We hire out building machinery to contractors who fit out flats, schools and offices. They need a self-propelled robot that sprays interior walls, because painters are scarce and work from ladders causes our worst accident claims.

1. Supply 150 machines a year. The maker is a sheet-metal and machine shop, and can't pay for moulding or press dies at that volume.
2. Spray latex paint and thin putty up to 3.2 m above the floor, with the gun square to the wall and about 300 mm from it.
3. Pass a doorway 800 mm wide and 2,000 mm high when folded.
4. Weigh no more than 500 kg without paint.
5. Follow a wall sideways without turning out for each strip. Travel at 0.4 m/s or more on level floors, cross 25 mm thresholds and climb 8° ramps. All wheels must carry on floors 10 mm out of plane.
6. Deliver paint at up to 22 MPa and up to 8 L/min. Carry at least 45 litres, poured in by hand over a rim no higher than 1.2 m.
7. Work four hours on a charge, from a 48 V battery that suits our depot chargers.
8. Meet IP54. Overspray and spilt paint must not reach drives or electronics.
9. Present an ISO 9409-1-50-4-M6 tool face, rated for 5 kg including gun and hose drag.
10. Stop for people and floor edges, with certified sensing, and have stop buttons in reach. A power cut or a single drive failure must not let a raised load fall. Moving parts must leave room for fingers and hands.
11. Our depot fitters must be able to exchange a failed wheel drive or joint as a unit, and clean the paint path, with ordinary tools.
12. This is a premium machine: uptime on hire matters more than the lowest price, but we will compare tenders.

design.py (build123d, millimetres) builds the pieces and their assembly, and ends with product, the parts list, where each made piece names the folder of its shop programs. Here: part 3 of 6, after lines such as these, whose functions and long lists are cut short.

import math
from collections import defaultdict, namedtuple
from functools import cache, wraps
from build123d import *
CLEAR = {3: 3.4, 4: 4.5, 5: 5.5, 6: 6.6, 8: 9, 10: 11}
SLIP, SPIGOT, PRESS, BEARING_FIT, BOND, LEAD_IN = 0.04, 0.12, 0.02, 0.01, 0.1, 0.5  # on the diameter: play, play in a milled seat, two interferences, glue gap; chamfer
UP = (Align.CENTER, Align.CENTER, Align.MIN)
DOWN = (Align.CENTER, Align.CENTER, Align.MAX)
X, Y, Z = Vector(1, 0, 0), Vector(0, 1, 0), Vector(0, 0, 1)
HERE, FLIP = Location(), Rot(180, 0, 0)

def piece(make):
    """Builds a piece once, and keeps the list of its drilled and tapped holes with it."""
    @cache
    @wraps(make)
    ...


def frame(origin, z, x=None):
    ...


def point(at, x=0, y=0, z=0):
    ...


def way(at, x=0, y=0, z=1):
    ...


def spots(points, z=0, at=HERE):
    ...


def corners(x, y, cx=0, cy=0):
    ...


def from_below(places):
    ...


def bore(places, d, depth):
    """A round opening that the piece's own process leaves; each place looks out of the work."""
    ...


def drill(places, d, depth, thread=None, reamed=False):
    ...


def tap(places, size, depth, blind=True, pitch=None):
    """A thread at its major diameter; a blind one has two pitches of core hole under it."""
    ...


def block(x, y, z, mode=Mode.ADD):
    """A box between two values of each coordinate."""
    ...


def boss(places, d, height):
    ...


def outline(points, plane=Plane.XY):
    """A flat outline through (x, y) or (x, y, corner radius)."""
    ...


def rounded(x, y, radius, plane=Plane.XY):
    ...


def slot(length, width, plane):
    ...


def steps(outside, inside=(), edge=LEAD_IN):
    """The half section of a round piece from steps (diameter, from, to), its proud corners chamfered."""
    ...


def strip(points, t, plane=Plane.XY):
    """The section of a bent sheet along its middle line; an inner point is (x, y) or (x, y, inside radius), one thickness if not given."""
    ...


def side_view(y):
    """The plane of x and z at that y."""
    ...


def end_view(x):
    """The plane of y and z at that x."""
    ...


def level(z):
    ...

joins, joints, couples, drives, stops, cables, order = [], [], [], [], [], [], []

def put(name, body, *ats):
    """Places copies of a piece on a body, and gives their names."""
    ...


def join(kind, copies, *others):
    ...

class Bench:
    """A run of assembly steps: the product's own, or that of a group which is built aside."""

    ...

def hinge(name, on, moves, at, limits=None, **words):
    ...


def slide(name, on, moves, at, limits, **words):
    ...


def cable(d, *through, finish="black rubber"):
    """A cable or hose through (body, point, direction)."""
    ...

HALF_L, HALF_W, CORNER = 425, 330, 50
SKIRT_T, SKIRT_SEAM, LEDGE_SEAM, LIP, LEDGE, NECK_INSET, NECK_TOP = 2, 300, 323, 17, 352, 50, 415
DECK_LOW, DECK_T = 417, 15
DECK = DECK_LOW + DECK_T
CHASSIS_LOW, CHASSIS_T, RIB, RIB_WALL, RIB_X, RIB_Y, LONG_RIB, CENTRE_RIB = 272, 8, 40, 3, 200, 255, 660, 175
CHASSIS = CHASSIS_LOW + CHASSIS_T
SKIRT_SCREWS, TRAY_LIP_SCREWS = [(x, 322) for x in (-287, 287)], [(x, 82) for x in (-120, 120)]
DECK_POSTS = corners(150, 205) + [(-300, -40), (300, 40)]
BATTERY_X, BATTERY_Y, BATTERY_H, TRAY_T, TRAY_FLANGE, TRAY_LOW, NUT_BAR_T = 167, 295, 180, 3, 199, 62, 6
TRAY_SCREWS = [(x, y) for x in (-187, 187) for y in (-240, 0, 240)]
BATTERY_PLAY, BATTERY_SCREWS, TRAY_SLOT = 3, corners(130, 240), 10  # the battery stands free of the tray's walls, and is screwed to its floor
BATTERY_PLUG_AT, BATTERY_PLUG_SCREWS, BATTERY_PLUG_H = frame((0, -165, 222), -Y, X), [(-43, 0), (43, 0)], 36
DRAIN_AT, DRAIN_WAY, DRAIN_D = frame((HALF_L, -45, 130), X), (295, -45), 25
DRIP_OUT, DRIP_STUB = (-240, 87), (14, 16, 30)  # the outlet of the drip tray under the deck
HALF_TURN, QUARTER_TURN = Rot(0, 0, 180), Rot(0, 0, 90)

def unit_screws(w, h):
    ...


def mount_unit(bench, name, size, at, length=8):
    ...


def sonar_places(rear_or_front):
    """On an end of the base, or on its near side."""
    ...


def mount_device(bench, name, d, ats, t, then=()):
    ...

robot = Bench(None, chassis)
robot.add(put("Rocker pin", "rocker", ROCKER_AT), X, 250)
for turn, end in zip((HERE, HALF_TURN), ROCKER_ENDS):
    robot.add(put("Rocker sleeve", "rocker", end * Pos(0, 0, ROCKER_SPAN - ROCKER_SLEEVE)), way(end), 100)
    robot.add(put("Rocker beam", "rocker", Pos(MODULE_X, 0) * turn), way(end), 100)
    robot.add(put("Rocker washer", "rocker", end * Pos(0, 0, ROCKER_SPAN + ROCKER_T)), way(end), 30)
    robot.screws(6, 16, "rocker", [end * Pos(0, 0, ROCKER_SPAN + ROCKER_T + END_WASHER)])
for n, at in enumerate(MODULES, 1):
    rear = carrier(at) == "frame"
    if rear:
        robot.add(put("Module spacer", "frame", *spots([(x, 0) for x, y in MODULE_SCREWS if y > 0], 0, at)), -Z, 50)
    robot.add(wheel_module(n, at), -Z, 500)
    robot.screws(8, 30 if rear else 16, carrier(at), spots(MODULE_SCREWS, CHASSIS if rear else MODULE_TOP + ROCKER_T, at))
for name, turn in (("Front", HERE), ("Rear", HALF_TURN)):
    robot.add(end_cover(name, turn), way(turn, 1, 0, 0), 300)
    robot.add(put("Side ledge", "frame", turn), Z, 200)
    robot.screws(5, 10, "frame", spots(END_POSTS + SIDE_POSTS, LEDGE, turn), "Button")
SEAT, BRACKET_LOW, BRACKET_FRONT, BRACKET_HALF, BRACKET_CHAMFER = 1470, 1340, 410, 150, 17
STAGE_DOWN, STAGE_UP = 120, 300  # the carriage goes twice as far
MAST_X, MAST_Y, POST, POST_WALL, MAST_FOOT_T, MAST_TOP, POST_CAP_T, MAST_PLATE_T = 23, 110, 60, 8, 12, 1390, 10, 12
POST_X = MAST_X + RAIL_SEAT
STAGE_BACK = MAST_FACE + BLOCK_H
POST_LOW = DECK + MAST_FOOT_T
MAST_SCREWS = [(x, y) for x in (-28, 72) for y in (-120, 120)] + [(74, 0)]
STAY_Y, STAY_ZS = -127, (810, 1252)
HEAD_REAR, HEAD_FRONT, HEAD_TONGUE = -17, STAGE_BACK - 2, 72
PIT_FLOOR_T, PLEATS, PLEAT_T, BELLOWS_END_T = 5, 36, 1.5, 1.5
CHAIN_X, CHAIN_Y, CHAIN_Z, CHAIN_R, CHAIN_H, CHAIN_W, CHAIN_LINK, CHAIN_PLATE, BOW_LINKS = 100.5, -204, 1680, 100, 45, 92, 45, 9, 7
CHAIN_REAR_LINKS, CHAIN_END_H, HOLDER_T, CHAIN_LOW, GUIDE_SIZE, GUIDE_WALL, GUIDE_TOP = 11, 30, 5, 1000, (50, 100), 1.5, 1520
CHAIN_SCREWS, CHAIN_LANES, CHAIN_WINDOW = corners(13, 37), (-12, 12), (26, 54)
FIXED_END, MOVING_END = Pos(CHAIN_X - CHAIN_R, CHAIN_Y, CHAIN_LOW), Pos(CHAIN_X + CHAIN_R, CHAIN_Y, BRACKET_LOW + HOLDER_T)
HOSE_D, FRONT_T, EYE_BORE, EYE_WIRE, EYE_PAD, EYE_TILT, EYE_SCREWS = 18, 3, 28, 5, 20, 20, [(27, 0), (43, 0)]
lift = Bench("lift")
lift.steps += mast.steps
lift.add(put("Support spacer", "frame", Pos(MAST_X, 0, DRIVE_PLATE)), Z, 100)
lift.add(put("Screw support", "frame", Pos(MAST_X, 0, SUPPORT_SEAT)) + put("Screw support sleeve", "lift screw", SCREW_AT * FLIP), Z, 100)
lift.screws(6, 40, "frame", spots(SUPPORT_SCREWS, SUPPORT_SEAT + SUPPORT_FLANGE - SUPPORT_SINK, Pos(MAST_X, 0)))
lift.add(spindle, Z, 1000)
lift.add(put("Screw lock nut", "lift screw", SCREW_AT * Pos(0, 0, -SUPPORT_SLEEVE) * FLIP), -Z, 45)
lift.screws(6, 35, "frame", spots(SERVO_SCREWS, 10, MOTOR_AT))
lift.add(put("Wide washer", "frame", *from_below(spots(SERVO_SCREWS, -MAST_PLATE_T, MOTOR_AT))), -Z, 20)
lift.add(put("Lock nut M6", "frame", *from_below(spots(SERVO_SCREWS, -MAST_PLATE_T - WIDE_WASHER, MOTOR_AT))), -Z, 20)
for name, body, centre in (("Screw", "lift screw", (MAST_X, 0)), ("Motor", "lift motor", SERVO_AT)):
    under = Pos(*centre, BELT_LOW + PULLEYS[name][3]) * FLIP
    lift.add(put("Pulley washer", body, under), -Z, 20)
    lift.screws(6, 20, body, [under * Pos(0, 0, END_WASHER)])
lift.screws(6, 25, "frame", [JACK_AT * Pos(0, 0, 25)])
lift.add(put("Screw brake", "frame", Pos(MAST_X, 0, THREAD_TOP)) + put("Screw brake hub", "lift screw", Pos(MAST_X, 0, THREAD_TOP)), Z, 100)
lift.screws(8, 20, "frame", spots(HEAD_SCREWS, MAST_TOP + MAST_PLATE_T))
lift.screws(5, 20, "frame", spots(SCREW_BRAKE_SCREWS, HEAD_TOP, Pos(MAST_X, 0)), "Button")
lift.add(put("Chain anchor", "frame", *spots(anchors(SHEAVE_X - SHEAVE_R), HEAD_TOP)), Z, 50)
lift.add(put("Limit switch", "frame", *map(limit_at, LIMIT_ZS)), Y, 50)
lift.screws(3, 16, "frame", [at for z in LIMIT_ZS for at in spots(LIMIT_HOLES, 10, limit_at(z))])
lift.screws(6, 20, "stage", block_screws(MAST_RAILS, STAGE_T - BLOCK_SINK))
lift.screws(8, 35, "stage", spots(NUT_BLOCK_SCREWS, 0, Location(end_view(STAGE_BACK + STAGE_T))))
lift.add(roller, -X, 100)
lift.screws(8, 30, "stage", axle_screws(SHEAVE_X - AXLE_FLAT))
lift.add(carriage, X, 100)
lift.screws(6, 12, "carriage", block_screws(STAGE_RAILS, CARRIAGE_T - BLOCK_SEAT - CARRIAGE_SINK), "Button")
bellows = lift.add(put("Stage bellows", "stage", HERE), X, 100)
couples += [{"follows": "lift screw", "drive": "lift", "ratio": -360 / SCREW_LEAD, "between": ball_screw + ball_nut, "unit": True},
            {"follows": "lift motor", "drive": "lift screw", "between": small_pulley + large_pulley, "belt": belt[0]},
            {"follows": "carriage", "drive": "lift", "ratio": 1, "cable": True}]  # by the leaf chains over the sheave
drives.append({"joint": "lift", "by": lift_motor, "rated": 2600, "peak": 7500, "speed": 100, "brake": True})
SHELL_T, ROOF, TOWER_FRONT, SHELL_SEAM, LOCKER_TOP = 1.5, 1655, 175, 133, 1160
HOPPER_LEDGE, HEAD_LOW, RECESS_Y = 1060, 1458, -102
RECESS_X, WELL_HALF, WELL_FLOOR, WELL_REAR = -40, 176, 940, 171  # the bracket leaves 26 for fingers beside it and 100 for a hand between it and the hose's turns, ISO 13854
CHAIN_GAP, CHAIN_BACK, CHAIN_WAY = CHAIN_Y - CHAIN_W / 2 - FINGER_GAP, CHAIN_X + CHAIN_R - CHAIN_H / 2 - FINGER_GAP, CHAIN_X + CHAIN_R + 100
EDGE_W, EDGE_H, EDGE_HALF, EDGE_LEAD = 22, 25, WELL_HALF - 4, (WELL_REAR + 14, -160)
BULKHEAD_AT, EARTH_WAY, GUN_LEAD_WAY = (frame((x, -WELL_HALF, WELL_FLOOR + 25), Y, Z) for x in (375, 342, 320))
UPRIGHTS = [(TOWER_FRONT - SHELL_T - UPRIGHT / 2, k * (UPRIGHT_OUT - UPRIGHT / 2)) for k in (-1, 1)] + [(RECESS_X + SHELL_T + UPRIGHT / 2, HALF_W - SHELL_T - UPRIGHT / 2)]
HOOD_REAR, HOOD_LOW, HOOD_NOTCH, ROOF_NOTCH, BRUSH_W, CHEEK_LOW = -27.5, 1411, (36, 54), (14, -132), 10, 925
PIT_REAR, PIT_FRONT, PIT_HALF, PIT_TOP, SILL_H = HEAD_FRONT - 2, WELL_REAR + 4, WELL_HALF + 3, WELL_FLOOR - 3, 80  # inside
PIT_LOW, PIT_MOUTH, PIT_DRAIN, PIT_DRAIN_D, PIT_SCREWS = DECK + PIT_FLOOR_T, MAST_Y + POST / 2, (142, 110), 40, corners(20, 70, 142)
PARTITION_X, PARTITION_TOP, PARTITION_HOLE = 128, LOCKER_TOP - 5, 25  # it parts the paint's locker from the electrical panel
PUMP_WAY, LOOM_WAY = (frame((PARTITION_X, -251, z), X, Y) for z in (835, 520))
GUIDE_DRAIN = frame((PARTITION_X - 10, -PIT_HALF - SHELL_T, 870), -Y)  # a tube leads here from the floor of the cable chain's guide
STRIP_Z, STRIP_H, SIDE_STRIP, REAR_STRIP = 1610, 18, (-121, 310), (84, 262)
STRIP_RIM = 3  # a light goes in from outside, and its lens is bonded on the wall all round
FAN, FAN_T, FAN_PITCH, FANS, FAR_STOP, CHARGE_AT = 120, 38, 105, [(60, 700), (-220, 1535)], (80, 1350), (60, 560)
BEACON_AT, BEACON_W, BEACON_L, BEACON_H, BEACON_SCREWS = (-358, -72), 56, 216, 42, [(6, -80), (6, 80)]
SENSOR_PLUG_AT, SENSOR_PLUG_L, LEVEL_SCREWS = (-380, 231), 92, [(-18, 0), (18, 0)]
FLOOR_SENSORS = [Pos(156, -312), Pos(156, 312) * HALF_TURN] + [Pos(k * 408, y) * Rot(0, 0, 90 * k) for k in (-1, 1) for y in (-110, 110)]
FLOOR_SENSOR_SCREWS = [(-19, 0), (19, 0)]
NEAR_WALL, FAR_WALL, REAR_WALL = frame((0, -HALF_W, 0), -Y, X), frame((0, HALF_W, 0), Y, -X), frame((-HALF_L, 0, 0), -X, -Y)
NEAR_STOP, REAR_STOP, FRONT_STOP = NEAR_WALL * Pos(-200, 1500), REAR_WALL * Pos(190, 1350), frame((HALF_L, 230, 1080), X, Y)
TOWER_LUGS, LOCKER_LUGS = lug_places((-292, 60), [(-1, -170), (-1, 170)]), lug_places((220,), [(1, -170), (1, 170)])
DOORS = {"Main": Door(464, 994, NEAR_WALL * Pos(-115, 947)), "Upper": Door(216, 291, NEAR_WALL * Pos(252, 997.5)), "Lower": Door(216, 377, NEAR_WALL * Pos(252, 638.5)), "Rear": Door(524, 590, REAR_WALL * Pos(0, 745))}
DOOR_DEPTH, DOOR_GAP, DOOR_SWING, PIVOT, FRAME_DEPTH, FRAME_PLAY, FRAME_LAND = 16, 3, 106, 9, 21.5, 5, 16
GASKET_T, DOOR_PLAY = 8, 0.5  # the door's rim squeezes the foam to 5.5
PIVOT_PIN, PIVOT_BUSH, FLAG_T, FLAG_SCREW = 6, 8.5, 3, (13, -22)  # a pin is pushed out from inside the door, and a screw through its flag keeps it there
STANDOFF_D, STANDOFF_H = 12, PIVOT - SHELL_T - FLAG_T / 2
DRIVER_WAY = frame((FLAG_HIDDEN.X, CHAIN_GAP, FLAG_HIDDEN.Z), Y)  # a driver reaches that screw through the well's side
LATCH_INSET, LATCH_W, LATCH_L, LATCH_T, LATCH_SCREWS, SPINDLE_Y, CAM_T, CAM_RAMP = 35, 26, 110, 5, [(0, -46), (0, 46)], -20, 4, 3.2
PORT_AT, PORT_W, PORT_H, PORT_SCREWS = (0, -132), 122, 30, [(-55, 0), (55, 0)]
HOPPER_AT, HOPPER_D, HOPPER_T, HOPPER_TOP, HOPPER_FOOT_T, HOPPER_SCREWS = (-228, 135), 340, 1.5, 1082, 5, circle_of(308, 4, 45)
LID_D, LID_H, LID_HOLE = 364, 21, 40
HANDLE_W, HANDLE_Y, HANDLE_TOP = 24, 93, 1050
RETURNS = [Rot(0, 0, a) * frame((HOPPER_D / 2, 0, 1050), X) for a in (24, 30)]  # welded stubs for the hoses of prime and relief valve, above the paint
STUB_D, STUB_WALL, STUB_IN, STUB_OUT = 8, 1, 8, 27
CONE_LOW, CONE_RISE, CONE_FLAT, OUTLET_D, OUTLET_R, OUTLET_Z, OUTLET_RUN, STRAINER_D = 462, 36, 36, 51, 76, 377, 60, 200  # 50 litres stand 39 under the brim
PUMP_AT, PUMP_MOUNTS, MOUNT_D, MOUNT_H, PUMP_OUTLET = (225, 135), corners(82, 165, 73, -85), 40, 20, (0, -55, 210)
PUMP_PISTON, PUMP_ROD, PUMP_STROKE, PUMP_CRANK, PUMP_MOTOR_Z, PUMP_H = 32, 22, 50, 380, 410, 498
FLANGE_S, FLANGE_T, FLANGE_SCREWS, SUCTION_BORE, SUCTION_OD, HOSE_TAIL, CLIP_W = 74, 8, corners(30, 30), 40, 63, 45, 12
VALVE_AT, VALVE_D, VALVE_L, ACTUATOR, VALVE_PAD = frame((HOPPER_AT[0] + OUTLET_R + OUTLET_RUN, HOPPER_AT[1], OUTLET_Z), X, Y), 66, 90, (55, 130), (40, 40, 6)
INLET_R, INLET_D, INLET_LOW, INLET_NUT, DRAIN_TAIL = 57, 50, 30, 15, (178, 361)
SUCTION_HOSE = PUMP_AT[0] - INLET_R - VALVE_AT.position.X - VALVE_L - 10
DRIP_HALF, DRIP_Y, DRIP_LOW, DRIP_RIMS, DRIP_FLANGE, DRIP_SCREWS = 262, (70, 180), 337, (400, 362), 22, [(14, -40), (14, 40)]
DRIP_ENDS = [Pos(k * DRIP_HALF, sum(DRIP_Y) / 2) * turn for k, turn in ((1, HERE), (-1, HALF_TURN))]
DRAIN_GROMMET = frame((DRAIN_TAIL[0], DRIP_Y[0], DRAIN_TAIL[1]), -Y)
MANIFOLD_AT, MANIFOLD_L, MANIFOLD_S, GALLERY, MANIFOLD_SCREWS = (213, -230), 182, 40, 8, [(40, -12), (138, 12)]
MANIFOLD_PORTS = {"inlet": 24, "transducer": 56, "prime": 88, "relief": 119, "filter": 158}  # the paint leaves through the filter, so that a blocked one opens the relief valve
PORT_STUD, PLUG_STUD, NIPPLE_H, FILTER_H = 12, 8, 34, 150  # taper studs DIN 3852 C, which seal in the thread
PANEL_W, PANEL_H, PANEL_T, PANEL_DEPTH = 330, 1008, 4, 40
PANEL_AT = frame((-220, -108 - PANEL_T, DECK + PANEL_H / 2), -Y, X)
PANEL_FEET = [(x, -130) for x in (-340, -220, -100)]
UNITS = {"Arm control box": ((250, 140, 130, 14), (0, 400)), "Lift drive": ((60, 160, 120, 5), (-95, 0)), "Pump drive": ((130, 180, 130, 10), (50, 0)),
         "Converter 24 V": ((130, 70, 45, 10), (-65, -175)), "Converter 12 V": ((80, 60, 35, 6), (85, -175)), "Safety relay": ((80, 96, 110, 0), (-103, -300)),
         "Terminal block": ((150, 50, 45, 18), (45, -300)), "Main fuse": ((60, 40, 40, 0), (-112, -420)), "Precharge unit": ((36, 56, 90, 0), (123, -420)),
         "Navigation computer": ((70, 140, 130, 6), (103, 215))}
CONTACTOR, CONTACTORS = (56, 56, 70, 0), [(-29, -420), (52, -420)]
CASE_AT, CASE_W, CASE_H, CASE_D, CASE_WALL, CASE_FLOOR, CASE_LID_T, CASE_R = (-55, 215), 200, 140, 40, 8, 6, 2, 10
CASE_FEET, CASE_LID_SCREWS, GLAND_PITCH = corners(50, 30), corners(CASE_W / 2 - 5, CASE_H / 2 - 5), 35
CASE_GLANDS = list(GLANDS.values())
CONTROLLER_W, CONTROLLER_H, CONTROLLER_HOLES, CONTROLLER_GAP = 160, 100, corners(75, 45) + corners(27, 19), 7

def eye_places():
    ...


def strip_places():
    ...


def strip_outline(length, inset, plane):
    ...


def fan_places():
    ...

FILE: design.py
@piece
def make_well():
    """Floor and far wall of the trough into which the arm's bracket sinks."""
    y, low, top = WELL_HALF + SHELL_T / 2, WELL_FLOOR - SHELL_T / 2, LOCKER_TOP - SHELL_T
    with BuildPart() as well:
        extrude(strip([(CHAIN_GAP - SHELL_T, low), (y, low), (y, top)], SHELL_T, end_view(SHELL_SEAM + 1)), HALF_L - SHELL_T - SHELL_SEAM - 1, dir=X)
        block((0, WELL_REAR), (-WELL_HALF, HALF_W), (0, LOCKER_TOP), Mode.SUBTRACT)
        bore(spots([EDGE_LEAD], WELL_FLOOR), 4, SHELL_T)
        block((CHAIN_WAY + SHELL_T, HALF_L), (-HALF_W, -WELL_HALF - SHELL_T), (0, LOCKER_TOP), Mode.SUBTRACT)
    return well.part


def chain_recess(start):
    """The middle line of the slot's near wall, as far as the corner behind the cable chain."""
    h = SHELL_T / 2
    return [(start, -WELL_HALF - h), (CHAIN_BACK - h, -WELL_HALF - h), (CHAIN_BACK - h, CHAIN_GAP - h)]


@piece
def make_well_side():
    """The near wall of the well, round the cable chain's pocket."""
    h = SHELL_T / 2
    line = [*chain_recess(SHELL_SEAM + 1), (CHAIN_WAY + h, CHAIN_GAP - h), (CHAIN_WAY + h, -WELL_HALF - h), (HALF_L - SHELL_T, -WELL_HALF - h)]
    with BuildPart() as side:
        extrude(strip(line, SHELL_T, level(WELL_FLOOR)), LOCKER_TOP - SHELL_T - WELL_FLOOR, dir=Z)
        bore([BULKHEAD_AT], 22.3, SHELL_T)
        bore([EARTH_WAY, GUN_LEAD_WAY, DRIVER_WAY], 12, SHELL_T)
    return side.part


@piece
def make_bulkhead_union():
    with BuildPart() as union:
        revolve(steps([(18, -22, -10), (22, -10, 0), (30, 0, 7), (18, 7, 22)], [(8, -22, 22)]), Axis.Z)
    return union.part


@piece
def make_safety_edge():
    """On the rear edge of the well's floor, which the carriage passes."""
    with BuildPart() as edge:
        extrude(outline([(0, 0), (EDGE_W, 0), (EDGE_W, EDGE_H, 8), (0, EDGE_H, 8)], Plane.XZ), EDGE_HALF, both=True)
    return edge.part


@piece
def make_hood_wall():
    h, front = SHELL_T / 2, TOWER_FRONT - SHELL_T
    line = [(front, CHAIN_GAP - h), (HOOD_REAR - h, CHAIN_GAP - h), (HOOD_REAR - h, WELL_HALF + h), (front, WELL_HALF + h)]
    with BuildPart() as wall:
        extrude(strip(line, SHELL_T, level(HOOD_LOW)), ROOF - HOOD_LOW - SHELL_T, dir=Z)
    return wall.part


@piece
def make_hood_floor():
    """Its notch lets it down past the sheave."""
    (x, y), lap, stage = HOOD_NOTCH, STAGE_BACK + BRUSH_W, BRACKET_HALF + 2
    front = [(lap, -WELL_HALF), (lap, -stage), (HEAD_FRONT, -stage), (HEAD_FRONT, -y), (x, -y)]
    with BuildPart() as floor:
        extrude(outline([(HOOD_REAR, CHAIN_GAP, SHELL_T), (CHAIN_BACK, CHAIN_GAP), (CHAIN_BACK, -WELL_HALF, 2 * SHELL_T), *front, *[(u, -v) for u, v in front[::-1]], (HOOD_REAR, WELL_HALF, SHELL_T)], level(HOOD_LOW)), SHELL_T, dir=Z)
        with Locations(FIXED_END):
            Box(*(side + 0.2 for side in GUIDE_SIZE), GUIDE_TOP - CHAIN_LOW, align=UP, mode=Mode.SUBTRACT)
    return floor.part


@piece
def make_slot_cheek():
    """The slot's far wall; the well's wall carries it on."""
    with BuildPart() as cheek:
        block((HEAD_FRONT, TOWER_FRONT - SHELL_T), (WELL_HALF, WELL_HALF + SHELL_T), (CHEEK_LOW, HOOD_LOW))
        block((WELL_REAR - 1, HALF_L), (0, HALF_W), (0, LOCKER_TOP), Mode.SUBTRACT)
    return cheek.part


@piece
def make_chain_cheek():
    """The slot's near wall, round the cable chain's recess; the well's side carries it on."""
    line = [*chain_recess(HEAD_FRONT), (TOWER_FRONT - SHELL_T, CHAIN_GAP - SHELL_T / 2)]
    with BuildPart() as cheek:
        extrude(strip(line, SHELL_T, level(CHEEK_LOW)), HOOD_LOW - CHEEK_LOW, dir=Z)
        block((SHELL_SEAM, HALF_L), (-HALF_W, 0), (0, LOCKER_TOP - SHELL_T), Mode.SUBTRACT)
    return cheek.part


@piece
def make_brush_seal():
    """y = 0 is the cheek."""
    with BuildPart() as brush:
        block((-BRUSH_W / 2, BRUSH_W / 2), (0, 2), (CHEEK_LOW, HOOD_LOW))
        block((-2, 2), (2, WELL_HALF - BRACKET_HALF - 0.1), (CHEEK_LOW, HOOD_LOW))
    return brush.part


@piece
def make_stage_wiper():
    """A kerb on the hood's floor, whose lip wipes the back of the stage plate at x = 0."""
    with BuildPart() as wiper:
        extrude(outline([(-13, 0), (-3, 0), (-3, 7), (0.2, 12), (0.2, 13), (-7, 8), (-13, 3)], Plane.XZ), WELL_HALF, both=True)
    return wiper.part


@piece
def make_seam_seal(length):
    """A T-section behind a sheet's edge, its web squeezed in the seam; x = 0 is that edge and y = 0 the sheet's outer face."""
    with BuildPart() as seal:
        block((0, 1.2), (0, SHELL_T), (0, length))
        block((-3, 4), (SHELL_T, SHELL_T + 1.5), (0, length))
    return seal.part


@piece
def make_lift_pit():
    h = SHELL_T / 2
    half = [(PIT_REAR - h, -PIT_MOUTH), (PIT_REAR - h, -PIT_HALF - h), (PIT_FRONT + h, -PIT_HALF - h)]
    with BuildPart() as pit:
        extrude(strip(half + [(x, -y) for x, y in half[::-1]], SHELL_T, level(PIT_LOW)), PIT_TOP - PIT_LOW, dir=Z)
        bore([GUIDE_DRAIN], 7.5, SHELL_T)
    return pit.part


@piece
def make_pit_floor():
    with BuildPart() as floor:
        extrude(rounded((PIT_REAR - SHELL_T, PIT_FRONT + SHELL_T), (-PIT_HALF - SHELL_T, PIT_HALF + SHELL_T), 2 * SHELL_T, level(DECK)), PIT_FLOOR_T)
        bore(spots([PIT_DRAIN], PIT_LOW), PIT_DRAIN_D, PIT_FLOOR_T)
        tap(from_below(spots(PIT_SCREWS, DECK)), 5, PIT_FLOOR_T, blind=False)
    return floor.part


@piece
def make_pit_sill():
    with BuildPart() as sill:
        block((PIT_REAR - SHELL_T, PIT_REAR), (-PIT_MOUTH, PIT_MOUTH), (PIT_LOW, PIT_LOW + SILL_H))
    return sill.part


@piece
def make_partition():
    with BuildPart() as wall:
        block((PARTITION_X - SHELL_T, PARTITION_X), (SHELL_T + 2 - HALF_W, -PIT_HALF - SHELL_T), (DECK, PARTITION_TOP))
        bore([PUMP_WAY, LOOM_WAY], PARTITION_HOLE, SHELL_T)
    return wall.part


def pan(w, h, t, floor, rim):
    """A sheet folded on four sides: the outer face of its floor at z = floor, its rims' edges at z = rim.
    The corners of doors and frames are welded shut and dressed, and are drawn open"""
    z = floor + math.copysign(t / 2, rim - floor)
    for across, along, plane in ((w, h, Plane.XZ), (h, w, Plane.YZ)):
        half = (across - t) / 2
        extrude(strip([(-half, rim), (-half, z), (half, z), (half, rim)], t, plane), along / 2 - 2 * t, both=True)


def pivots(door, beyond=0):
    return [frame((PIVOT - door.w / 2, k * (door.h / 2 + beyond), -PIVOT), Y * k, X) for k in (-1, 1)]


def latch_at(door):
    return Pos(door.w / 2 - LATCH_INSET, 0)


@piece
def make_door(name):
    door = DOORS[name]
    with BuildPart() as leaf:
        pan(door.w, door.h, SHELL_T, 0, -DOOR_DEPTH)
        with Locations(latch_at(door)):
            Box(LATCH_W - 6, LATCH_L - 34, SHELL_T, align=DOWN, mode=Mode.SUBTRACT)
        bore(spots(LATCH_SCREWS, 0, latch_at(door)), CLEAR[3], SHELL_T)
        if name == "Lower":
            with Locations(PORT_AT):
                Box(PORT_W - 24, PORT_H - 6, SHELL_T, align=DOWN, mode=Mode.SUBTRACT)
            bore(spots(PORT_SCREWS, 0, Pos(*PORT_AT)), CLEAR[3], SHELL_T)
        drill(pivots(door), PIVOT_PIN + 0.1, SHELL_T)
    return leaf.part


def window(door, inset, z):
    return rounded((inset - door.w / 2, door.w / 2 - inset), (inset - door.h / 2, door.h / 2 - inset), 5, level(z))


@piece
def make_door_frame(name):
    door = DOORS[name]
    with BuildPart() as seat:
        pan(door.w + 2 * (FRAME_PLAY + SHELL_T), door.h + 2 * (DOOR_GAP + SHELL_T), SHELL_T, -FRAME_DEPTH - SHELL_T, -SHELL_T)
        extrude(window(door, FRAME_LAND, -FRAME_DEPTH), -SHELL_T, mode=Mode.SUBTRACT)
        drill(pivots(door, DOOR_GAP + SHELL_T), PIVOT_BUSH, SHELL_T)
    return seat.part


@piece
def make_door_gasket(name):
    door, t = DOORS[name], GASKET_T
    with BuildPart() as gasket:
        extrude(window(door, -1, -FRAME_DEPTH), t)
        extrude(window(door, FRAME_LAND - 4, -FRAME_DEPTH), t, mode=Mode.SUBTRACT)
    return gasket.part


@piece
def make_pivot_bush():
    """Its collar lies between door and frame; z = 0 is the frame's face."""
    with BuildPart() as bush:
        revolve(steps([(PIVOT_BUSH - BOND, -4, 0), (11, 0, DOOR_GAP - DOOR_PLAY)], edge=0.3), Axis.Z)
        drill([Pos(0, 0, DOOR_GAP - DOOR_PLAY)], PIVOT_PIN + 0.1, DOOR_GAP + 4)
    return bush.part


@piece
def make_pivot_pin():
    """z = 0 is the door's edge."""
    x, z = FLAG_SCREW
    with BuildPart() as pin:
        revolve(steps([(PIVOT_PIN, z - 6, DOOR_GAP + 4)]), Axis.Z)
        block((0, x + 6), (-FLAG_T / 2, FLAG_T / 2), (z - 5, z + 5))
        bore([frame((x, FLAG_T / 2, z), Y)], CLEAR[4], FLAG_T)
    return pin.part


@piece
def make_latch():
    with BuildPart() as latch:
        extrude(slot(LATCH_L, LATCH_W, Plane.XY.rotated((0, 0, 90))), LATCH_T)
        chamfer(latch.edges().group_by(Axis.Z)[-1], 1.2)
        Box(LATCH_W - 6.5, LATCH_L - 34.5, 18, align=DOWN)
        extrude(rounded((-8, 8), (-26, 26), 2, level(LATCH_T)), -1.2, mode=Mode.SUBTRACT)
        extrude(rounded((-6.5, 6.5), (-24.5, 24.5), 1, level(LATCH_T - 1.2)), 1.2)  # the flush lever
        bore(spots([(0, -35), (0, 35)], LATCH_T), 11, 1)  # push button and lock
        bore([Pos(0, SPINDLE_Y, -18) * FLIP], 12.2, 14)
        tap(from_below(spots(LATCH_SCREWS)), 3, 4, blind=False)
    return latch.part


@piece
def make_latch_spindle():
    seat = -FRAME_DEPTH - SHELL_T
    with BuildPart() as spindle:
        revolve(steps([(12, seat, -4.2)]), Axis.Z)
        with Locations((0, 0, seat)):
            Box(5.9, 5.9, CAM_T - 0.3, align=DOWN)
        tap([Pos(0, 0, seat - CAM_T + 0.3) * FLIP], 4, 9.5)
    return spindle.part


@piece
def make_latch_cam():
    """The ramp on its leading edge draws the door in against the gasket."""
    with BuildPart() as cam:
        extrude(rounded((-9, LATCH_INSET - 6), (-8, 8), 5), -CAM_T)
        extrude(outline([(-8, 0), (-8, -CAM_RAMP), (1, 0)], end_view(12)), LATCH_INSET, dir=X, mode=Mode.SUBTRACT)
        Box(6.1, 6.1, CAM_T, align=DOWN, mode=Mode.SUBTRACT)
    return cam.part


@piece
def make_pump_control():
    """Pressure knob, display and start button on one bezel."""
    with BuildPart() as control:
        extrude(rounded((-PORT_W / 2, PORT_W / 2), (-PORT_H / 2, PORT_H / 2), 4), 5)
        Box(PORT_W - 24.5, PORT_H - 6.5, 14, align=DOWN)
        block((-19, 26), (-9, 9), (4, 5), Mode.SUBTRACT)
        boss([Pos(-42, 0, 5)], 30, 10)
        boss([Pos(46, 0, 5)], 22, 6)
        tap(from_below(spots(PORT_SCREWS)), 3, 4, blind=False)
    return control.part


@piece
def make_light_strip(length):
    with BuildPart() as light:
        extrude(strip_outline(length, 0, Plane.XY), 2)
        extrude(strip_outline(length, STRIP_RIM + 0.2, Plane.XY), -SHELL_T - 8)
    return light.part


@piece
def make_fan():
    with BuildPart() as fan:
        extrude(rounded((-FAN / 2, FAN / 2), (-FAN / 2, FAN / 2), 6), FAN_T)
        bore([FLIP], FAN - 4.4, FAN_T)
        Cylinder(27, FAN_T - 2, align=UP)
        with PolarLocations(0, 2, angular_range=180):
            Box(FAN - 2, 5, 4, align=UP)  # struts
        with Locations(*[Rot(0, 0, 72 * k) * Pos(40, 0, 21) * Rot(40, 0, 0) for k in range(5)]):
            Box(30, 34, 1.5)  # blades
        tap(from_below(spots(corners(FAN_PITCH / 2, FAN_PITCH / 2))), 4, 12)
    return fan.part


@piece
def make_radio():
    with BuildPart() as radio:
        extrude(rounded((6 - BEACON_W / 2, BEACON_W / 2), (-BEACON_L / 2, BEACON_L / 2), 3), BEACON_H)
        boss([frame((0, BEACON_L / 2, 24), Y)], 9, 60)  # aerial plug
        tap(from_below(spots(BEACON_SCREWS)), 4, 10)
    return radio.part


@piece
def make_beacon():
    with BuildPart() as lens:
        block((-BEACON_W / 2, 6 - BEACON_W / 2), (4 - BEACON_L / 2, BEACON_L / 2 - 4), (BEACON_H - 26, BEACON_H - 1))
        fillet(lens.faces().sort_by(Axis.X)[0].edges(), 3)
    return lens.part


@piece
def make_sensor_plug():
    """The level sensor's lead comes through the head's floor here; z looks down."""
    along = frame((0, 0, 29), X)
    with BuildPart() as plug:
        revolve(steps([(12, -10, 0), (17, 0, 4), (13, 4, 36)]), Axis.Z)
        boss([along], 11, 24)
        boss([along * Pos(0, 0, 20)], 26, 58)
        boss([along * Pos(0, 0, 78)], 16, SENSOR_PLUG_L - 78)
    return plug.part


@piece
def make_level_sensor():
    """It looks down the hopper's axis, through the hole in the lid, as far as the strainer"""
    with BuildPart() as sensor:
        extrude(rounded((-25, 25), (-12, 12), 4), 38)
        boss([Pos(0, 0, 38)], 16, 6)
        tap(from_below(spots(LEVEL_SCREWS)), 3, 8)
    return sensor.part


# ---------------------------------------------------------------- hopper, pump and manifold
@piece
def make_hopper_shell():
    with BuildPart() as shell:
        revolve(steps([(HOPPER_D, DECK + HOPPER_FOOT_T, HOPPER_TOP)], [(HOPPER_D - 2 * HOPPER_T, DECK + HOPPER_FOOT_T, HOPPER_TOP)], 0), Axis.Z)
        drill(RETURNS, STUB_D + 0.1, 2 * HOPPER_T)
    return shell.part


@piece
def make_hopper_foot():
    with BuildPart() as foot:
        Cylinder(HOPPER_D / 2, HOPPER_FOOT_T, align=UP)
        bore([FLIP], HOPPER_D - 60, HOPPER_FOOT_T)
        tap(from_below(spots(HOPPER_SCREWS)), 5, HOPPER_FOOT_T, blind=False)
    return foot.part


CONE_LINE = [(OUTLET_D / 2 - HOPPER_T, 0), (CONE_FLAT, 0, 6), (HOPPER_D / 2 - 1.5 * HOPPER_T, CONE_RISE, 6), (HOPPER_D / 2 - 1.5 * HOPPER_T, CONE_RISE + 18)]
LID_LINE = [(LID_HOLE / 2, 0), (LID_D / 2 - HOPPER_T / 2, 0, 4), (LID_D / 2 - HOPPER_T / 2, LID_H)]  # the hole lets in air and the level sensor's beam


@piece
def make_spinning(name):
    with BuildPart() as spun:
        revolve(strip({"cone": CONE_LINE, "lid": LID_LINE}[name], HOPPER_T, Plane.XZ), Axis.Z)
    return spun.part


OUTLET_TOP = CONE_LOW - HOPPER_T / 2


@piece
def make_hopper_outlet():
    with BuildPart() as elbow:
        with BuildLine(Plane.XZ) as path:
            FilletPolyline((0, OUTLET_TOP), (0, OUTLET_Z), (OUTLET_R + OUTLET_RUN, OUTLET_Z), radius=OUTLET_R)
        with BuildSketch(level(OUTLET_TOP)):
            Circle(OUTLET_D / 2)
            Circle(OUTLET_D / 2 - HOPPER_T, mode=Mode.SUBTRACT)
        sweep(path=path.line)
    return elbow.part


@piece
def make_outlet_flange():
    """z = 0 is the face on which the valve's O-ring seals."""
    half = FLANGE_S / 2
    with BuildPart() as flange:
        extrude(rounded((-half, half), (-half, half), 6), -FLANGE_T)
        bore([HERE], OUTLET_D + 0.2, FLANGE_T)
        tap(spots(FLANGE_SCREWS), 6, FLANGE_T, blind=False)
    return flange.part


@piece
def make_shutoff_valve():
    """z runs with the paint from its flange; the actuator lies along x."""
    half, middle = FLANGE_S / 2, (FLANGE_T + VALVE_L) / 2
    with BuildPart() as valve:
        extrude(rounded((-half, half), (-half, half), 6), FLANGE_T)
        revolve(steps([(VALVE_D, 0, VALVE_L), (OUTLET_D, VALVE_L, VALVE_L + HOSE_TAIL)], edge=1.5), Axis.Z)
        boss([frame((0, 0, middle), X)], 24, ACTUATOR[0])
        extrude(rounded((-32, 32), (middle - 35, middle + 35), 8, end_view(ACTUATOR[0])), ACTUATOR[1] - ACTUATOR[0], dir=X)
        bore([FLIP], SUCTION_BORE, VALVE_L + HOSE_TAIL)
        bore(spots(FLANGE_SCREWS, FLANGE_T), CLEAR[6], FLANGE_T)
    return valve.part


@piece
def make_inlet_elbow():
    """About the pump's axis, with its swivel nut; the drain's tail is at its lowest point."""
    top, drain = DECK + INLET_LOW, frame((DRAIN_TAIL[0] - PUMP_AT[0], -55, DRAIN_TAIL[1]), -Y)
    with BuildPart() as elbow:
        with BuildLine(Plane.XZ) as path:
            FilletPolyline((0, top), (0, OUTLET_Z), (-INLET_R - HOSE_TAIL, OUTLET_Z), radius=INLET_R)
        revolve(steps([(INLET_D + 14, top - 8, top + INLET_NUT)], [(SUCTION_BORE + 2, top - 8, top), (INLET_D, top, top + INLET_NUT)]), Axis.Z)
        boss([drain * FLIP], DRAIN_D - 7, 50)
        for d, mode in ((OUTLET_D, Mode.ADD), (SUCTION_BORE, Mode.SUBTRACT)):
            with BuildSketch(level(top)):
                Circle(d / 2)
            sweep(path=path.line, mode=mode)
        bore([drain], DRAIN_D - 11, 55)
    return elbow.part


@piece
def make_suction_clip():
    r = SUCTION_OD / 2 - 0.2
    with BuildPart() as clip:
        Cylinder(r + 0.8, CLIP_W)
        block((-r - 10, -r + 2), (-11, 11), (-CLIP_W / 2, CLIP_W / 2))  # the worm's housing
        Cylinder(r, CLIP_W, mode=Mode.SUBTRACT)
    return clip.part


@piece
def make_drip_tray():
    near, far, low = DRIP_Y[0] + SHELL_T / 2, DRIP_Y[1] - SHELL_T / 2, DRIP_LOW + SHELL_T / 2
    with BuildPart() as tray:
        extrude(strip([(near, DRIP_RIMS[0]), (near, low), (far, low), (far, DRIP_RIMS[1])], SHELL_T, Plane.YZ), DRIP_HALF, both=True)
        bore(spots([DRIP_OUT], DRIP_LOW + SHELL_T), DRIP_STUB[1] + 0.2, SHELL_T)
        bore([DRAIN_GROMMET], DRAIN_D + 7, SHELL_T)
    return tray.part


@piece
def make_drip_tray_end():
    """It shuts the tray, and hangs it under the deck."""
    top = DECK_LOW - SHELL_T / 2
    with BuildPart() as end:
        extrude(strip([(SHELL_T / 2, DRIP_LOW), (SHELL_T / 2, top), (DRIP_FLANGE, top)], SHELL_T, Plane.XZ), (DRIP_Y[1] - DRIP_Y[0]) / 2, both=True)
        bore(spots(DRIP_SCREWS, DECK_LOW), CLEAR[5], SHELL_T)
    return end.part


@piece
def make_valve_pad():
    with BuildPart() as pad:
        Box(*VALVE_PAD, align=UP)
    return pad.part


CONE_SLOPE = CONE_RISE / (CONE_LINE[2][0] - CONE_FLAT)
STRAINER_Z = CONE_LOW + (STRAINER_D / 2 - CONE_FLAT) * CONE_SLOPE + HOPPER_T / 2 * math.hypot(1, CONE_SLOPE)


@piece
def make_strainer():
    with BuildPart() as strainer:
        Cylinder(STRAINER_D / 2, HOPPER_T, align=UP)
        for rise in range(-80, 81, 10):
            extrude(slot(2 * math.sqrt(88 ** 2 - rise ** 2), 3, Plane(Pos(0, rise))), HOPPER_T, mode=Mode.SUBTRACT)
    return strainer.part


@piece
def make_strainer_handle():
    top = HANDLE_TOP - STRAINER_Z
    with BuildPart() as handle:
        extrude(strip([(HANDLE_Y, HOPPER_T), (HANDLE_Y, top), (HANDLE_Y - 45, top)], HOPPER_T, Plane.YZ), HANDLE_W / 2, both=True)
    return handle.part


@piece
def make_pump():
    """Motor, gear case, yoke and fluid section, about the rod's axis on the deck."""
    with BuildPart() as pump:
        extrude(rounded((-30, 175), (-290, 100), 10, level(MOUNT_H)), 6)
        bore([Pos(0, 0, MOUNT_H + 6)], OUTLET_D + 30, 6)
        block((85, 135), (-60, 5), (MOUNT_H + 6, 310))
        block((95, 125), (-250, -230), (MOUNT_H + 6, 350))
        extrude(rounded((-40, 170), (310, PUMP_H), 35, side_view(70)), 140)
        boss([frame((95, -70, PUMP_MOTOR_Z), -Y)], 140, 240)
        with Locations(*[frame((95, -90 - 24 * k, PUMP_MOTOR_Z), -Y) for k in range(8)]):
            Cylinder(76, 8, align=UP)  # cooling ribs
        revolve(steps([(INLET_D, INLET_LOW, 60), (66, 60, 240), (78, 240, 312)]), Axis.Z)
        boss([frame((0, 0, PUMP_OUTLET[2]), -Y)], 22, -PUMP_OUTLET[1])
        block((-45, 45), (-22, 22), (252, 298), Mode.SUBTRACT)  # window of the oil cup
        bore([Pos(0, 0, PUMP_CRANK)], PUMP_ROD + 0.2, PUMP_CRANK)
        bore([Pos(0, 0, PUMP_OUTLET[2] + 10)], PUMP_PISTON + 0.2, PUMP_OUTLET[2])
        bore([frame(PUMP_OUTLET, -Y)], 10, -PUMP_OUTLET[1])
        bore(spots(PUMP_MOUNTS, MOUNT_H + 6), CLEAR[8], 6)
    return pump.part


@piece
def make_pump_rod():
    with BuildPart() as rod:
        revolve(steps([(PUMP_PISTON, 125, 155), (PUMP_ROD, 155, PUMP_CRANK - PUMP_STROKE / 2)], edge=0), Axis.Z)
    return rod.part


@piece
def make_pump_mount():
    with BuildPart() as mount:
        revolve(steps([(8, -14, 0), (MOUNT_D, 0, MOUNT_H)], edge=0), Axis.Z)
        tap([Pos(0, 0, MOUNT_H)], 8, 10, blind=False)
    return mount.part


@piece
def make_manifold():
    ports = spots([(x, 0) for x in MANIFOLD_PORTS.values()], MANIFOLD_S)
    gallery = frame((0, 0, MANIFOLD_S / 2), -X)
    with BuildPart() as manifold:
        block((0, MANIFOLD_L), (-MANIFOLD_S / 2, MANIFOLD_S / 2), (0, MANIFOLD_S))
        drill([gallery, frame((MANIFOLD_L, 0, MANIFOLD_S / 2), X)], GALLERY, MANIFOLD_L / 2)
        drill(ports, GALLERY - 2, MANIFOLD_S / 2 - 2)
        tap(ports, 14, PORT_STUD + 1, pitch=1.5)
        tap([gallery, frame((MANIFOLD_L, 0, MANIFOLD_S / 2), X)], 10, PLUG_STUD + 1, pitch=1)
        tap(from_below(spots(MANIFOLD_SCREWS)), 6, 12)
    return manifold.part


@piece
def make_fitting(thread, length, d, height, passage=0):
    """A valve, filter, nipple or plug that is screwed into a port."""
    with BuildPart() as fitting:
        Cylinder(thread / 2, length, align=DOWN)
        with BuildSketch():
            RegularPolygon(thread / 2 + 2.5, 6, major_radius=False)
        extrude(amount=8)
        if height > 8:
            revolve(steps([(d, 8, height)], edge=1.5), Axis.Z)
        if passage:
            Cylinder(passage / 2, 2 * height, mode=Mode.SUBTRACT)
    return fitting.part


# ---------------------------------------------------------------- electrical panel
def unit_places():
    return [(name, size, Pos(*p)) for name, (size, p) in UNITS.items()] + [("Contactor", CONTACTOR, Pos(*p)) for p in CONTACTORS]


def on_panel(ats):
    return [PANEL_AT.inverse() * at for at in ats]


def stay_places():
    return [frame((PANEL_AT.position.X + PANEL_W / 2 - PANEL_T, STAY_Y, z), -X) for z in STAY_ZS]

STAY_L = POST_X - POST / 2 - PANEL_AT.position.X - PANEL_W / 2


@piece
def make_panel():
    with BuildPart() as panel:
        pan(PANEL_W, PANEL_H, PANEL_T, -PANEL_T, PANEL_DEPTH - PANEL_T)
        drill(on_panel(spots(PANEL_FEET, DECK + PANEL_T) + stay_places()), CLEAR[6], PANEL_T)
        tap([at for _, size, centre in unit_places() for at in spots(unit_screws(*size[:2]), 0, centre)] + spots(CASE_FEET, 0, Pos(*CASE_AT)), 4, PANEL_T, blind=False)
    return panel.part


@piece
def make_controller_case():
    x, y = CASE_W / 2 - CASE_WALL, CASE_H / 2 - CASE_WALL
    with BuildPart() as case:
        Box(CASE_W, CASE_H, CASE_D, align=UP)
        extrude(rounded((-x, x), (-y, y), CASE_R, level(CASE_FLOOR)), CASE_D, mode=Mode.SUBTRACT)
        drill(spots(CASE_FEET, CASE_FLOOR), CLEAR[4], CASE_FLOOR)
        tap(CASE_GLANDS, 16, CASE_WALL, blind=False, pitch=1.5)
        tap(spots(CASE_LID_SCREWS, CASE_D), 3, 8)
        tap(spots(CONTROLLER_HOLES, CASE_FLOOR), 3, CASE_FLOOR, blind=False)
    return case.part


@piece
def make_controller_lid():
    with BuildPart() as lid:
        extrude(rounded((-CASE_W / 2, CASE_W / 2), (-CASE_H / 2, CASE_H / 2), 2), CASE_LID_T)
        bore(spots(CASE_LID_SCREWS, CASE_LID_T), CLEAR[3], CASE_LID_T)
    return lid.part


@piece
def make_controller_board():
    with BuildPart() as board:
        Box(CONTROLLER_W, CONTROLLER_H, 1.6, align=UP)
        bore(spots(CONTROLLER_HOLES, 1.6), 3.2, 1.6)
    return board.part


bends = []


def hang_door(bench, name, seat, room=60, then=()):
    """Gasket, door, pivots and latch of one opening."""
    door, body, turner = DOORS[name], name.lower() + " door", name.lower() + " latch"
    out, spindle = way(door.at), door.at * latch_at(door) * Pos(0, SPINDLE_Y)
    gasket = bench.add(put(name + " door gasket", "frame", door.at), out, 60)
    join("glue", gasket, seat)
    leaf = put(name + " door", body, door.at)
    fitted = Bench(body, leaf)
    standoffs = from_below(spots([tuple(point(at, FLAG_SCREW[0], 0, FLAG_SCREW[1]))[:2] for at in pivots(door)], -SHELL_T, door.at))
    join("weld", fitted.add(put("Weld standoff", body, *standoffs), -out, 30), leaf)
    fitted.add(put("Latch", body, door.at * latch_at(door)) + put("Latch spindle", turner, spindle), out, 60)
    fitted.screws(3, 5, body, from_below(spots(LATCH_SCREWS, -SHELL_T, door.at * latch_at(door))))
    if name == "Lower":
        fitted.add(put("Pump control", body, door.at * Pos(*PORT_AT)), out, 60)
        fitted.screws(3, 5, body, from_below(spots(PORT_SCREWS, -SHELL_T, door.at * Pos(*PORT_AT))))
    for at in pivots(door, DOOR_GAP):
        join("glue", bench.add(put("Pivot bush", "frame", door.at * at * FLIP), [way(door.at * at) * -10, out * 60]), seat)
    bench.add(fitted, out, 100)
    for at in pivots(door):
        bench.add(put("Pivot pin", body, door.at * at), [way(door.at * at) * -36, way(door.at, 14, 0, 0), out * -room, *then])
    bench.screws(4, 8, body, [at * Pos(0, 0, STANDOFF_H + FLAG_T) for at in standoffs], "Button", room, then)
    cam = bench.add(put("Latch cam", turner, spindle * Pos(0, 0, -FRAME_DEPTH - SHELL_T)), -out, 20)
    bench.screws(4, 8, turner, [spindle * Pos(0, 0, -FRAME_DEPTH - SHELL_T - CAM_T) * FLIP], "Button")
    hinge(turner, body, turner, spindle, [0, 90])
    hinge(body, "frame", body, door.at * pivots(door)[0], [0, DOOR_SWING], after={turner: 90}, holds_by=cam + seat)
    bends.append(gasket + leaf)


def door_frame(bench, name, shell):
    seat = bench.add(put(name + " door frame", "frame", DOORS[name].at), -way(DOORS[name].at), 30)
    join("weld", seat, shell)
    return seat


deck = put("Deck", "frame", HERE)
upper = Bench("upper unit", deck)
upper.add(put("Deck post", "frame", *spots(DECK_POSTS, CHASSIS)), -Z, 50)
upper.screws(10, 35, "frame", spots(DECK_POSTS, DECK))
join("glue", upper.add(put("Cable kerb", "frame", Pos(0, 0, DECK)), Z, 50), deck)
pit_floor = put("Pit floor", "frame", HERE)
pit = Bench("lift pit", pit_floor)
pit_wall = pit.add(put("Lift pit", "frame", HERE), Z, 50)
join("weld", pit_wall, pit_floor)
join("weld", pit.add(put("Pit sill", "frame", HERE), -X, 50) + pit.add(put("Partition", "frame", HERE), -Y, 50), pit_wall, pit_floor)
pit.add(put("Partition grommet", "frame", PUMP_WAY, LOOM_WAY), X, 80)
upper.add(pit, Z, 50)
upper.screws(5, 20, "frame", from_below(spots(PIT_SCREWS, DECK_LOW)))
upper.add(lift, Z, 800)
join("glue", bellows, pit_floor)
upper.screws(10, 25, "frame", spots(MAST_SCREWS, POST_LOW))

PUMP = Pos(*PUMP_AT, DECK)
upper.add(put("Pump mount", "frame", *spots(PUMP_MOUNTS, 0, PUMP)), Z, 50)
pump = upper.add(put("Pump", "frame", PUMP) + put("Pump rod", "pump rod", PUMP), X, 400)
for k in (-1, 1):
    upper.screws(8, 14, "frame", spots([p for p in PUMP_MOUNTS if k * p[1] > 0], MOUNT_H + 6, PUMP), travel=30, then=[Y * k * 250])
slide("pump", "frame", "pump rod", PUMP * Pos(0, 0, 250), [-PUMP_STROKE / 2, PUMP_STROKE / 2])
drives.append({"joint": "pump", "by": pump, "rated": 9400, "peak": 10500, "speed": 333})  # 40 mL a cycle; its 2.2 kW give 8 L/min (200 cycles) at 13 MPa, or 4.8 L/min at 22 MPa
inlet_elbow = upper.add(put("Inlet elbow", "frame", Pos(*PUMP_AT)), -Z, 250)
SUCTION_AT = VALVE_AT * Pos(0, 0, VALVE_L + 5)
suction_hose = upper.add(put("Suction hose", "frame", SUCTION_AT), [X * -HOSE_TAIL, Z * -200])
for along in (SUCTION_HOSE - HOSE_TAIL / 2, HOSE_TAIL / 2):
    join("clamp", upper.add(put("Suction clip", "frame", SUCTION_AT * Pos(0, 0, along)), [X * -SUCTION_HOSE, Z * -200]), suction_hose)
join("clamp", suction_hose, inlet_elbow, upper.add(put("Shut-off valve", "frame", VALVE_AT), [X * -HOSE_TAIL, Z * -200]))

HOPPER = Pos(*HOPPER_AT)
hopper_shell = put("Hopper shell", "frame", HOPPER)
hopper = Bench("hopper", hopper_shell)
cone = hopper.add(put("Hopper cone", "frame", HOPPER * Pos(0, 0, CONE_LOW)), -Z, 200)
join("weld", hopper_shell, cone, hopper.add(put("Hopper foot", "frame", HOPPER * Pos(0, 0, DECK)), -Z, 50))
for at in RETURNS:
    join("weld", hopper_shell, hopper.add(put("Return stub", "frame", HOPPER * at * Pos(0, 0, -STUB_IN)), way(at), 50))
outlet = hopper.add(put("Hopper outlet", "frame", HOPPER), -Z, 100)
join("weld", outlet, cone, hopper.add(put("Outlet flange", "frame", VALVE_AT), X, 100))
strainer = put("Strainer", "frame", HOPPER * Pos(0, 0, STRAINER_Z))
sieve = Bench("strainer", strainer)
join("weld", sieve.add(put("Strainer handle", "frame", HOPPER * Pos(0, 0, STRAINER_Z)), Z, 50), strainer)
hopper.add(sieve, Z, 700)
join("rests", strainer, cone)
upper.add(hopper, Z, 1400)
upper.screws(5, 20, "frame", from_below(spots(HOPPER_SCREWS, DECK_LOW, HOPPER)))
for k in (-1, 1):
    upper.screws(6, 16, "frame", spots([p for p in FLANGE_SCREWS if k * p[0] > 0], FLANGE_T, VALVE_AT), travel=18, then=[Y * k * 15, Z * -200])
drip_tray = put("Drip tray", "frame", HERE)
gutter = Bench("drip tray", drip_tray)
for at in DRIP_ENDS:
    join("weld", gutter.add(put("Drip tray end", "frame", at), way(at, 1, 0, 0), 50), drip_tray)
join("weld", gutter.add(put("Drip stub", "frame", Pos(*DRIP_OUT, DRIP_LOW + SHELL_T) * FLIP), -Z, 50), drip_tray)
gutter.add(put("Drain grommet", "frame", DRAIN_GROMMET), -Y, 50)
join("glue", gutter.add(put("Valve pad", "frame", Pos(VALVE_AT.position.X + VALVE_L / 2, HOPPER_AT[1], DRIP_LOW + SHELL_T)), Z, 100), drip_tray)
upper.add(gutter, -Z, 200)
upper.screws(5, 12, "frame", [at for end in DRIP_ENDS for at in from_below(spots(DRIP_SCREWS, DECK_LOW - SHELL_T, end))])

MANIFOLD = Pos(*MANIFOLD_AT, DECK)
PORT = {name: MANIFOLD * Pos(x, 0, MANIFOLD_S) for name, x in MANIFOLD_PORTS.items()}
valves = Bench("manifold", put("Manifold", "frame", MANIFOLD))
for name, port in zip(("Hose nipple", "Pressure transducer", "Prime valve", "Relief valve", "Paint filter"), PORT.values()):
    valves.add(put(name, "frame", port), Z, 50)
for x, out in ((0, -X), (MANIFOLD_L, X)):
    valves.add(put("Gallery plug", "frame", MANIFOLD * frame((x, 0, MANIFOLD_S / 2), out)), out, 50)
upper.add(valves, -Y, 200)
upper.screws(6, 25, "frame", from_below(spots(MANIFOLD_SCREWS, -DECK_T, MANIFOLD)))

panel = Bench("electrical panel", put("Electrical panel", "frame", PANEL_AT))
for name, size, centre in unit_places():
    mount_unit(panel, name, size, PANEL_AT * centre, 6)
CASE = PANEL_AT * Pos(*CASE_AT)
panel.add(put("Controller case", "frame", CASE), -Y, 100)
panel.screws(4, 10, "frame", spots(CASE_FEET, CASE_FLOOR, CASE), travel=40)
for at in CASE_GLANDS:
    panel.add(put("Cable gland", "frame", CASE * at), [way(CASE * at) * 15, Y * -150])
panel.add(put("Board spacer", "frame", *spots(CONTROLLER_HOLES, CASE_FLOOR, CASE)), -Y, 100)
panel.add(put("Controller board", "frame", CASE * Pos(0, 0, CASE_FLOOR + CONTROLLER_GAP)), -Y, 100)
panel.screws(3, 14, "frame", spots(CONTROLLER_HOLES, CASE_FLOOR + CONTROLLER_GAP + 1.6, CASE), travel=40)
panel.add(put("Controller lid", "frame", CASE * Pos(0, 0, CASE_D)), -Y, 100)
panel.screws(3, 8, "frame", spots(CASE_LID_SCREWS, CASE_D + CASE_LID_T, CASE))
upper.add(panel, Z, 1300)
upper.screws(6, 16, "frame", spots(PANEL_FEET, DECK + PANEL_T))
upper.add(put("Panel stay", "frame", *[at * Pos(0, 0, -PANEL_T) * FLIP for at in stay_places()]), -Y, 200)
upper.screws(6, 60, "frame", stay_places(), travel=62)

tower_shell = put("Tower shell", "frame", HERE)
tower = Bench("tower", tower_shell)
tower_seats = {name: door_frame(tower, name, tower_shell) for name in ("Main", "Rear")}
ledge = tower.add(put("Hopper ledge", "frame", Pos(0, 0, HOPPER_LEDGE - SHELL_T)), Z, 700)
wall = tower.add(put("Recess wall", "frame", HERE), Z, 700)
head_floor = tower.add(put("Head floor", "frame", Pos(0, 0, HEAD_LOW)), Z, 300)
uprights = tower.add(put("Upright", "frame", *spots(UPRIGHTS, DECK)), Z, 1300)
cheeks = tower.add(put("Chain cheek", "frame", HERE) + put("Slot cheek", "frame", HERE), Z, 800)
hood_floor = tower.add(put("Hood floor", "frame", HERE), Z, 300)
chain_guide = put("Chain guide", "frame", FIXED_END)
duct = Bench("chain guide", chain_guide)
join("weld", duct.add(put("Guide floor", "frame", FIXED_END), -Z, 50), chain_guide)
tower.add(duct, Z, 700)
hood_wall = tower.add(put("Hood wall", "frame", HERE), Z, 300)
join("weld", hood_floor, chain_guide, hood_wall, cheeks[:1])
join("weld", cheeks, tower_shell, hood_wall)
roof = tower.add(put("Roof", "frame", HERE), Z, 50)
join("weld", tower_shell, ledge, wall, head_floor, roof, uprights, tower.add(put("Cabinet lug", "frame", *TOWER_LUGS), -Z, 50))
join("weld", hood_wall, roof)
for cheek, k in zip(cheeks, (-1, 1)):
    join("glue", tower.add(put("Brush seal", "frame", Pos(HEAD_FRONT + BRUSH_W / 2, k * WELL_HALF) * Rot(0, 0, 90 + 90 * k)), [Y * -k * 30, X * 100]), [cheek])
for name, y in zip(("Bus grommet", "Tube grommet"), CHAIN_LANES):
    tower.add(put(name, "frame", FIXED_END * Pos(0, y, -FRONT_T) * FLIP), -Z, 600)
for name, seat in tower_seats.items():
    hang_door(tower, name, seat)
for at, length in strip_places():
    join("glue", tower.add(put("Rear light" if length == REAR_STRIP[1] else "Side light", "frame", at), way(at), 60), tower_shell)
tower.add(put("Fan", "frame", *[at * Pos(0, 0, -SHELL_T) * FLIP for at in fan_places()]), -Y, 480)
tower.screws(4, 10, "frame", [at for fan in fan_places() for at in spots(corners(FAN_PITCH / 2, FAN_PITCH / 2), 0, fan)], "Button")
mount_device(tower, "Charging socket", 22, [FAR_WALL * Pos(-CHARGE_AT[0], CHARGE_AT[1])], SHELL_T)
mount_device(tower, "Sensor plug", 12, [Pos(*SENSOR_PLUG_AT, HEAD_LOW) * FLIP], SHELL_T, [Y * -430])  # its nut comes up past the rear stop button's place
for at in (FAR_WALL * Pos(-FAR_STOP[0], FAR_STOP[1]), NEAR_STOP, REAR_STOP):
    mount_device(tower, "Stop button", 22, [at], SHELL_T)
tower.add(put("Level sensor", "frame", HOPPER * Pos(0, 0, HEAD_LOW) * FLIP), [Z * -20, X * -250])
tower.screws(3, 8, "frame", spots(LEVEL_SCREWS, HEAD_LOW + SHELL_T, HOPPER), travel=20, then=[Y * -430])
RADIO = Pos(*BEACON_AT, ROOF)
radio = tower.add(put("Radio", "frame", RADIO), Z, 50)
join("glue", tower.add(put("Beacon", "frame", RADIO), -X, 50), radio)
tower.screws(4, 8, "frame", from_below(spots(BEACON_SCREWS, -SHELL_T, RADIO)))
upper.add(tower, Z, 1400)
join("glue", upper.add(put("Stage wiper", "frame", Pos(STAGE_BACK, 0, HOOD_LOW + SHELL_T)), [X * -10, Z * 120, X * -52, Z * 300]), hood_floor)
SEAM_TOP = LOCKER_TOP - SHELL_T
for name, at, sheet in (("Shell", Pos(SHELL_SEAM, -HALF_W, DECK), tower_shell), ("Shell", Pos(SHELL_SEAM, HALF_W, SEAM_TOP) * FLIP, tower_shell),
                        ("Well", Pos(SHELL_SEAM, -WELL_HALF, SEAM_TOP) * FLIP, cheeks[:1]), ("Well", Pos(WELL_REAR - 1, WELL_HALF, WELL_FLOOR), cheeks[1:])):
    join("glue", upper.add(put(name + " seam seal", "frame", at), X, 300), sheet)
upper.add(put("Chain fixed end", "frame", FIXED_END) + put("Cable chain", "chain bow", HERE) + put("Chain moving end", "carriage", MOVING_END), Z, 800)
upper.screws(5, 10, "frame", from_below(spots(CHAIN_SCREWS, -FRONT_T, FIXED_END)), travel=535, then=[X * -250, Z * -200])
upper.screws(5, 14, "carriage", from_below(spots(CHAIN_SCREWS, -HOLDER_T, MOVING_END)))
slide("chain bow", "frame", "chain bow", FIXED_END * Pos(0, 0, GUIDE_TOP - CHAIN_LOW - 15), [-STAGE_DOWN, STAGE_UP])
couples.append({"follows": "chain bow", "drive": "carriage", "ratio": 1, "cable": True})  # by its own two runs
for x in range(-2, 3):
    for y in (-1, 1):
        rear, front = (point(end, x * CHAIN_PLATE, y * (CHAIN_W - CHAIN_PLATE) / 2, CHAIN_END_H) for end in (FIXED_END, MOVING_END))
        cable(CHAIN_PLATE, ("frame", rear, Z), ("chain bow", (rear.X, rear.Y, CHAIN_Z - CHAIN_LINK * CHAIN_REAR_LINKS), Z), finish="#26282c plastic")
        cable(CHAIN_PLATE, ("carriage", front, Z), ("chain bow", (front.X, front.Y, CHAIN_Z), Z), finish="#26282c plastic")

TOP_AT = Pos(0, 0, LOCKER_TOP - SHELL_T / 2)
locker_shell = put("Locker shell", "frame", HERE)
locker = Bench("locker", locker_shell)
locker_seats = {name: door_frame(locker, name, locker_shell) for name in ("Upper", "Lower")}
well = locker.add(put("Well", "frame", HERE), Z, 250)
well_side = locker.add(put("Well side", "frame", HERE), Z, 250)
tops = locker.add(put("Near locker top", "frame", TOP_AT) + put("Far locker top", "frame", TOP_AT * FLIP), Z, 50)
join("weld", locker_shell, well, tops, locker.add(put("Cabinet lug", "frame", *LOCKER_LUGS), -Z, 50))
join("weld", well_side, well, tops[:1])
for name, seat in locker_seats.items():
    hang_door(locker, name, seat, 30, [X * -100])
join("glue", locker.add(put("Blanking plug", "frame", DRIVER_WAY), Y, 50), well_side)
mount_device(locker, "Bulkhead union", 22, [BULKHEAD_AT], SHELL_T)
mount_device(locker, "Stop button", 22, [FRONT_STOP], SHELL_T)
locker.add(put("Earth grommet", "frame", EARTH_WAY) + put("Lead grommet", "frame", GUN_LEAD_WAY), Y, 50)
join("glue", locker.add(put("Safety edge", "frame", Pos(WELL_REAR, 0, WELL_FLOOR)), Z, 250), well)
upper.add(locker, X, 400)
upper.screws(6, 25, "frame", [at * Pos(0, 0, -DECK_T) * FLIP for at in TOWER_LUGS + LOCKER_LUGS])
upper.add(put("Floor sensor", "frame", *[at * Pos(0, 0, DECK_LOW) * FLIP for at in FLOOR_SENSORS]), -Z, 50)
upper.screws(3, 20, "frame", [at for sensor in FLOOR_SENSORS for at in from_below(spots(FLOOR_SENSOR_SCREWS, DECK_LOW - 12, sensor))])
upper.add(put("Eye bolt", "frame", *eye_places()), -X, 50)
join("glue", upper.add(put("Hopper seal", "frame", HOPPER * Pos(0, 0, HOPPER_LEDGE)), [Z * 40, X * -450]), ledge)
join("rests", upper.add(put("Hopper lid", "frame", HOPPER * Pos(0, 0, HOPPER_TOP + HOPPER_T / 2) * FLIP), [Z * 40, X * -450]), hopper_shell)

robot.add(upper, Z, 300)
robot.screws(10, 30, "frame", from_below(spots(DECK_POSTS, CHASSIS_LOW)))
battery_tray = put("Battery tray", "frame", HERE)
tray = Bench("battery", battery_tray)
for turn in (HERE, HALF_TURN):
    join("weld", tray.add(put("Nut bar", "frame", turn * NEAR_WALL * Pos(0, 0, -SKIRT_T - TRAY_T)), way(turn, 0, 1, 0), 20), battery_tray)
tray.add(put("Battery", "frame", HERE), Z, 300)
tray.screws(8, 16, "frame", from_below(spots(BATTERY_SCREWS, TRAY_LOW)), "Button")
robot.add(tray, -Y, 700)  # the battery is charged in place; it is fitted on a lift table, with the robot on stands
robot.screws(6, 10, "frame", from_below(spots(TRAY_SCREWS, CHASSIS_LOW - TRAY_T)))
robot.add(put("Battery plug", "frame", BATTERY_PLUG_AT), -Y, 200)
robot.screws(5, 20, "frame", spots(BATTERY_PLUG_SCREWS, 10, BATTERY_PLUG_AT), travel=200)
for name, turn in (("Side skirt", HERE), ("Isolator skirt", HALF_TURN)):
    skirt = robot.add(put(name, "frame", turn), way(turn, 0, -1, 0), 100)
    robot.screws(5, 10, "frame", spots(SKIRT_SCREWS + TRAY_LIP_SCREWS, 0, turn * NEAR_WALL), "Button")
    join("glue", robot.add(put("Ultrasonic sensor", "frame", *[turn * at for at in sonar_places(False)]), way(turn, 0, -1, 0), 50), skirt)
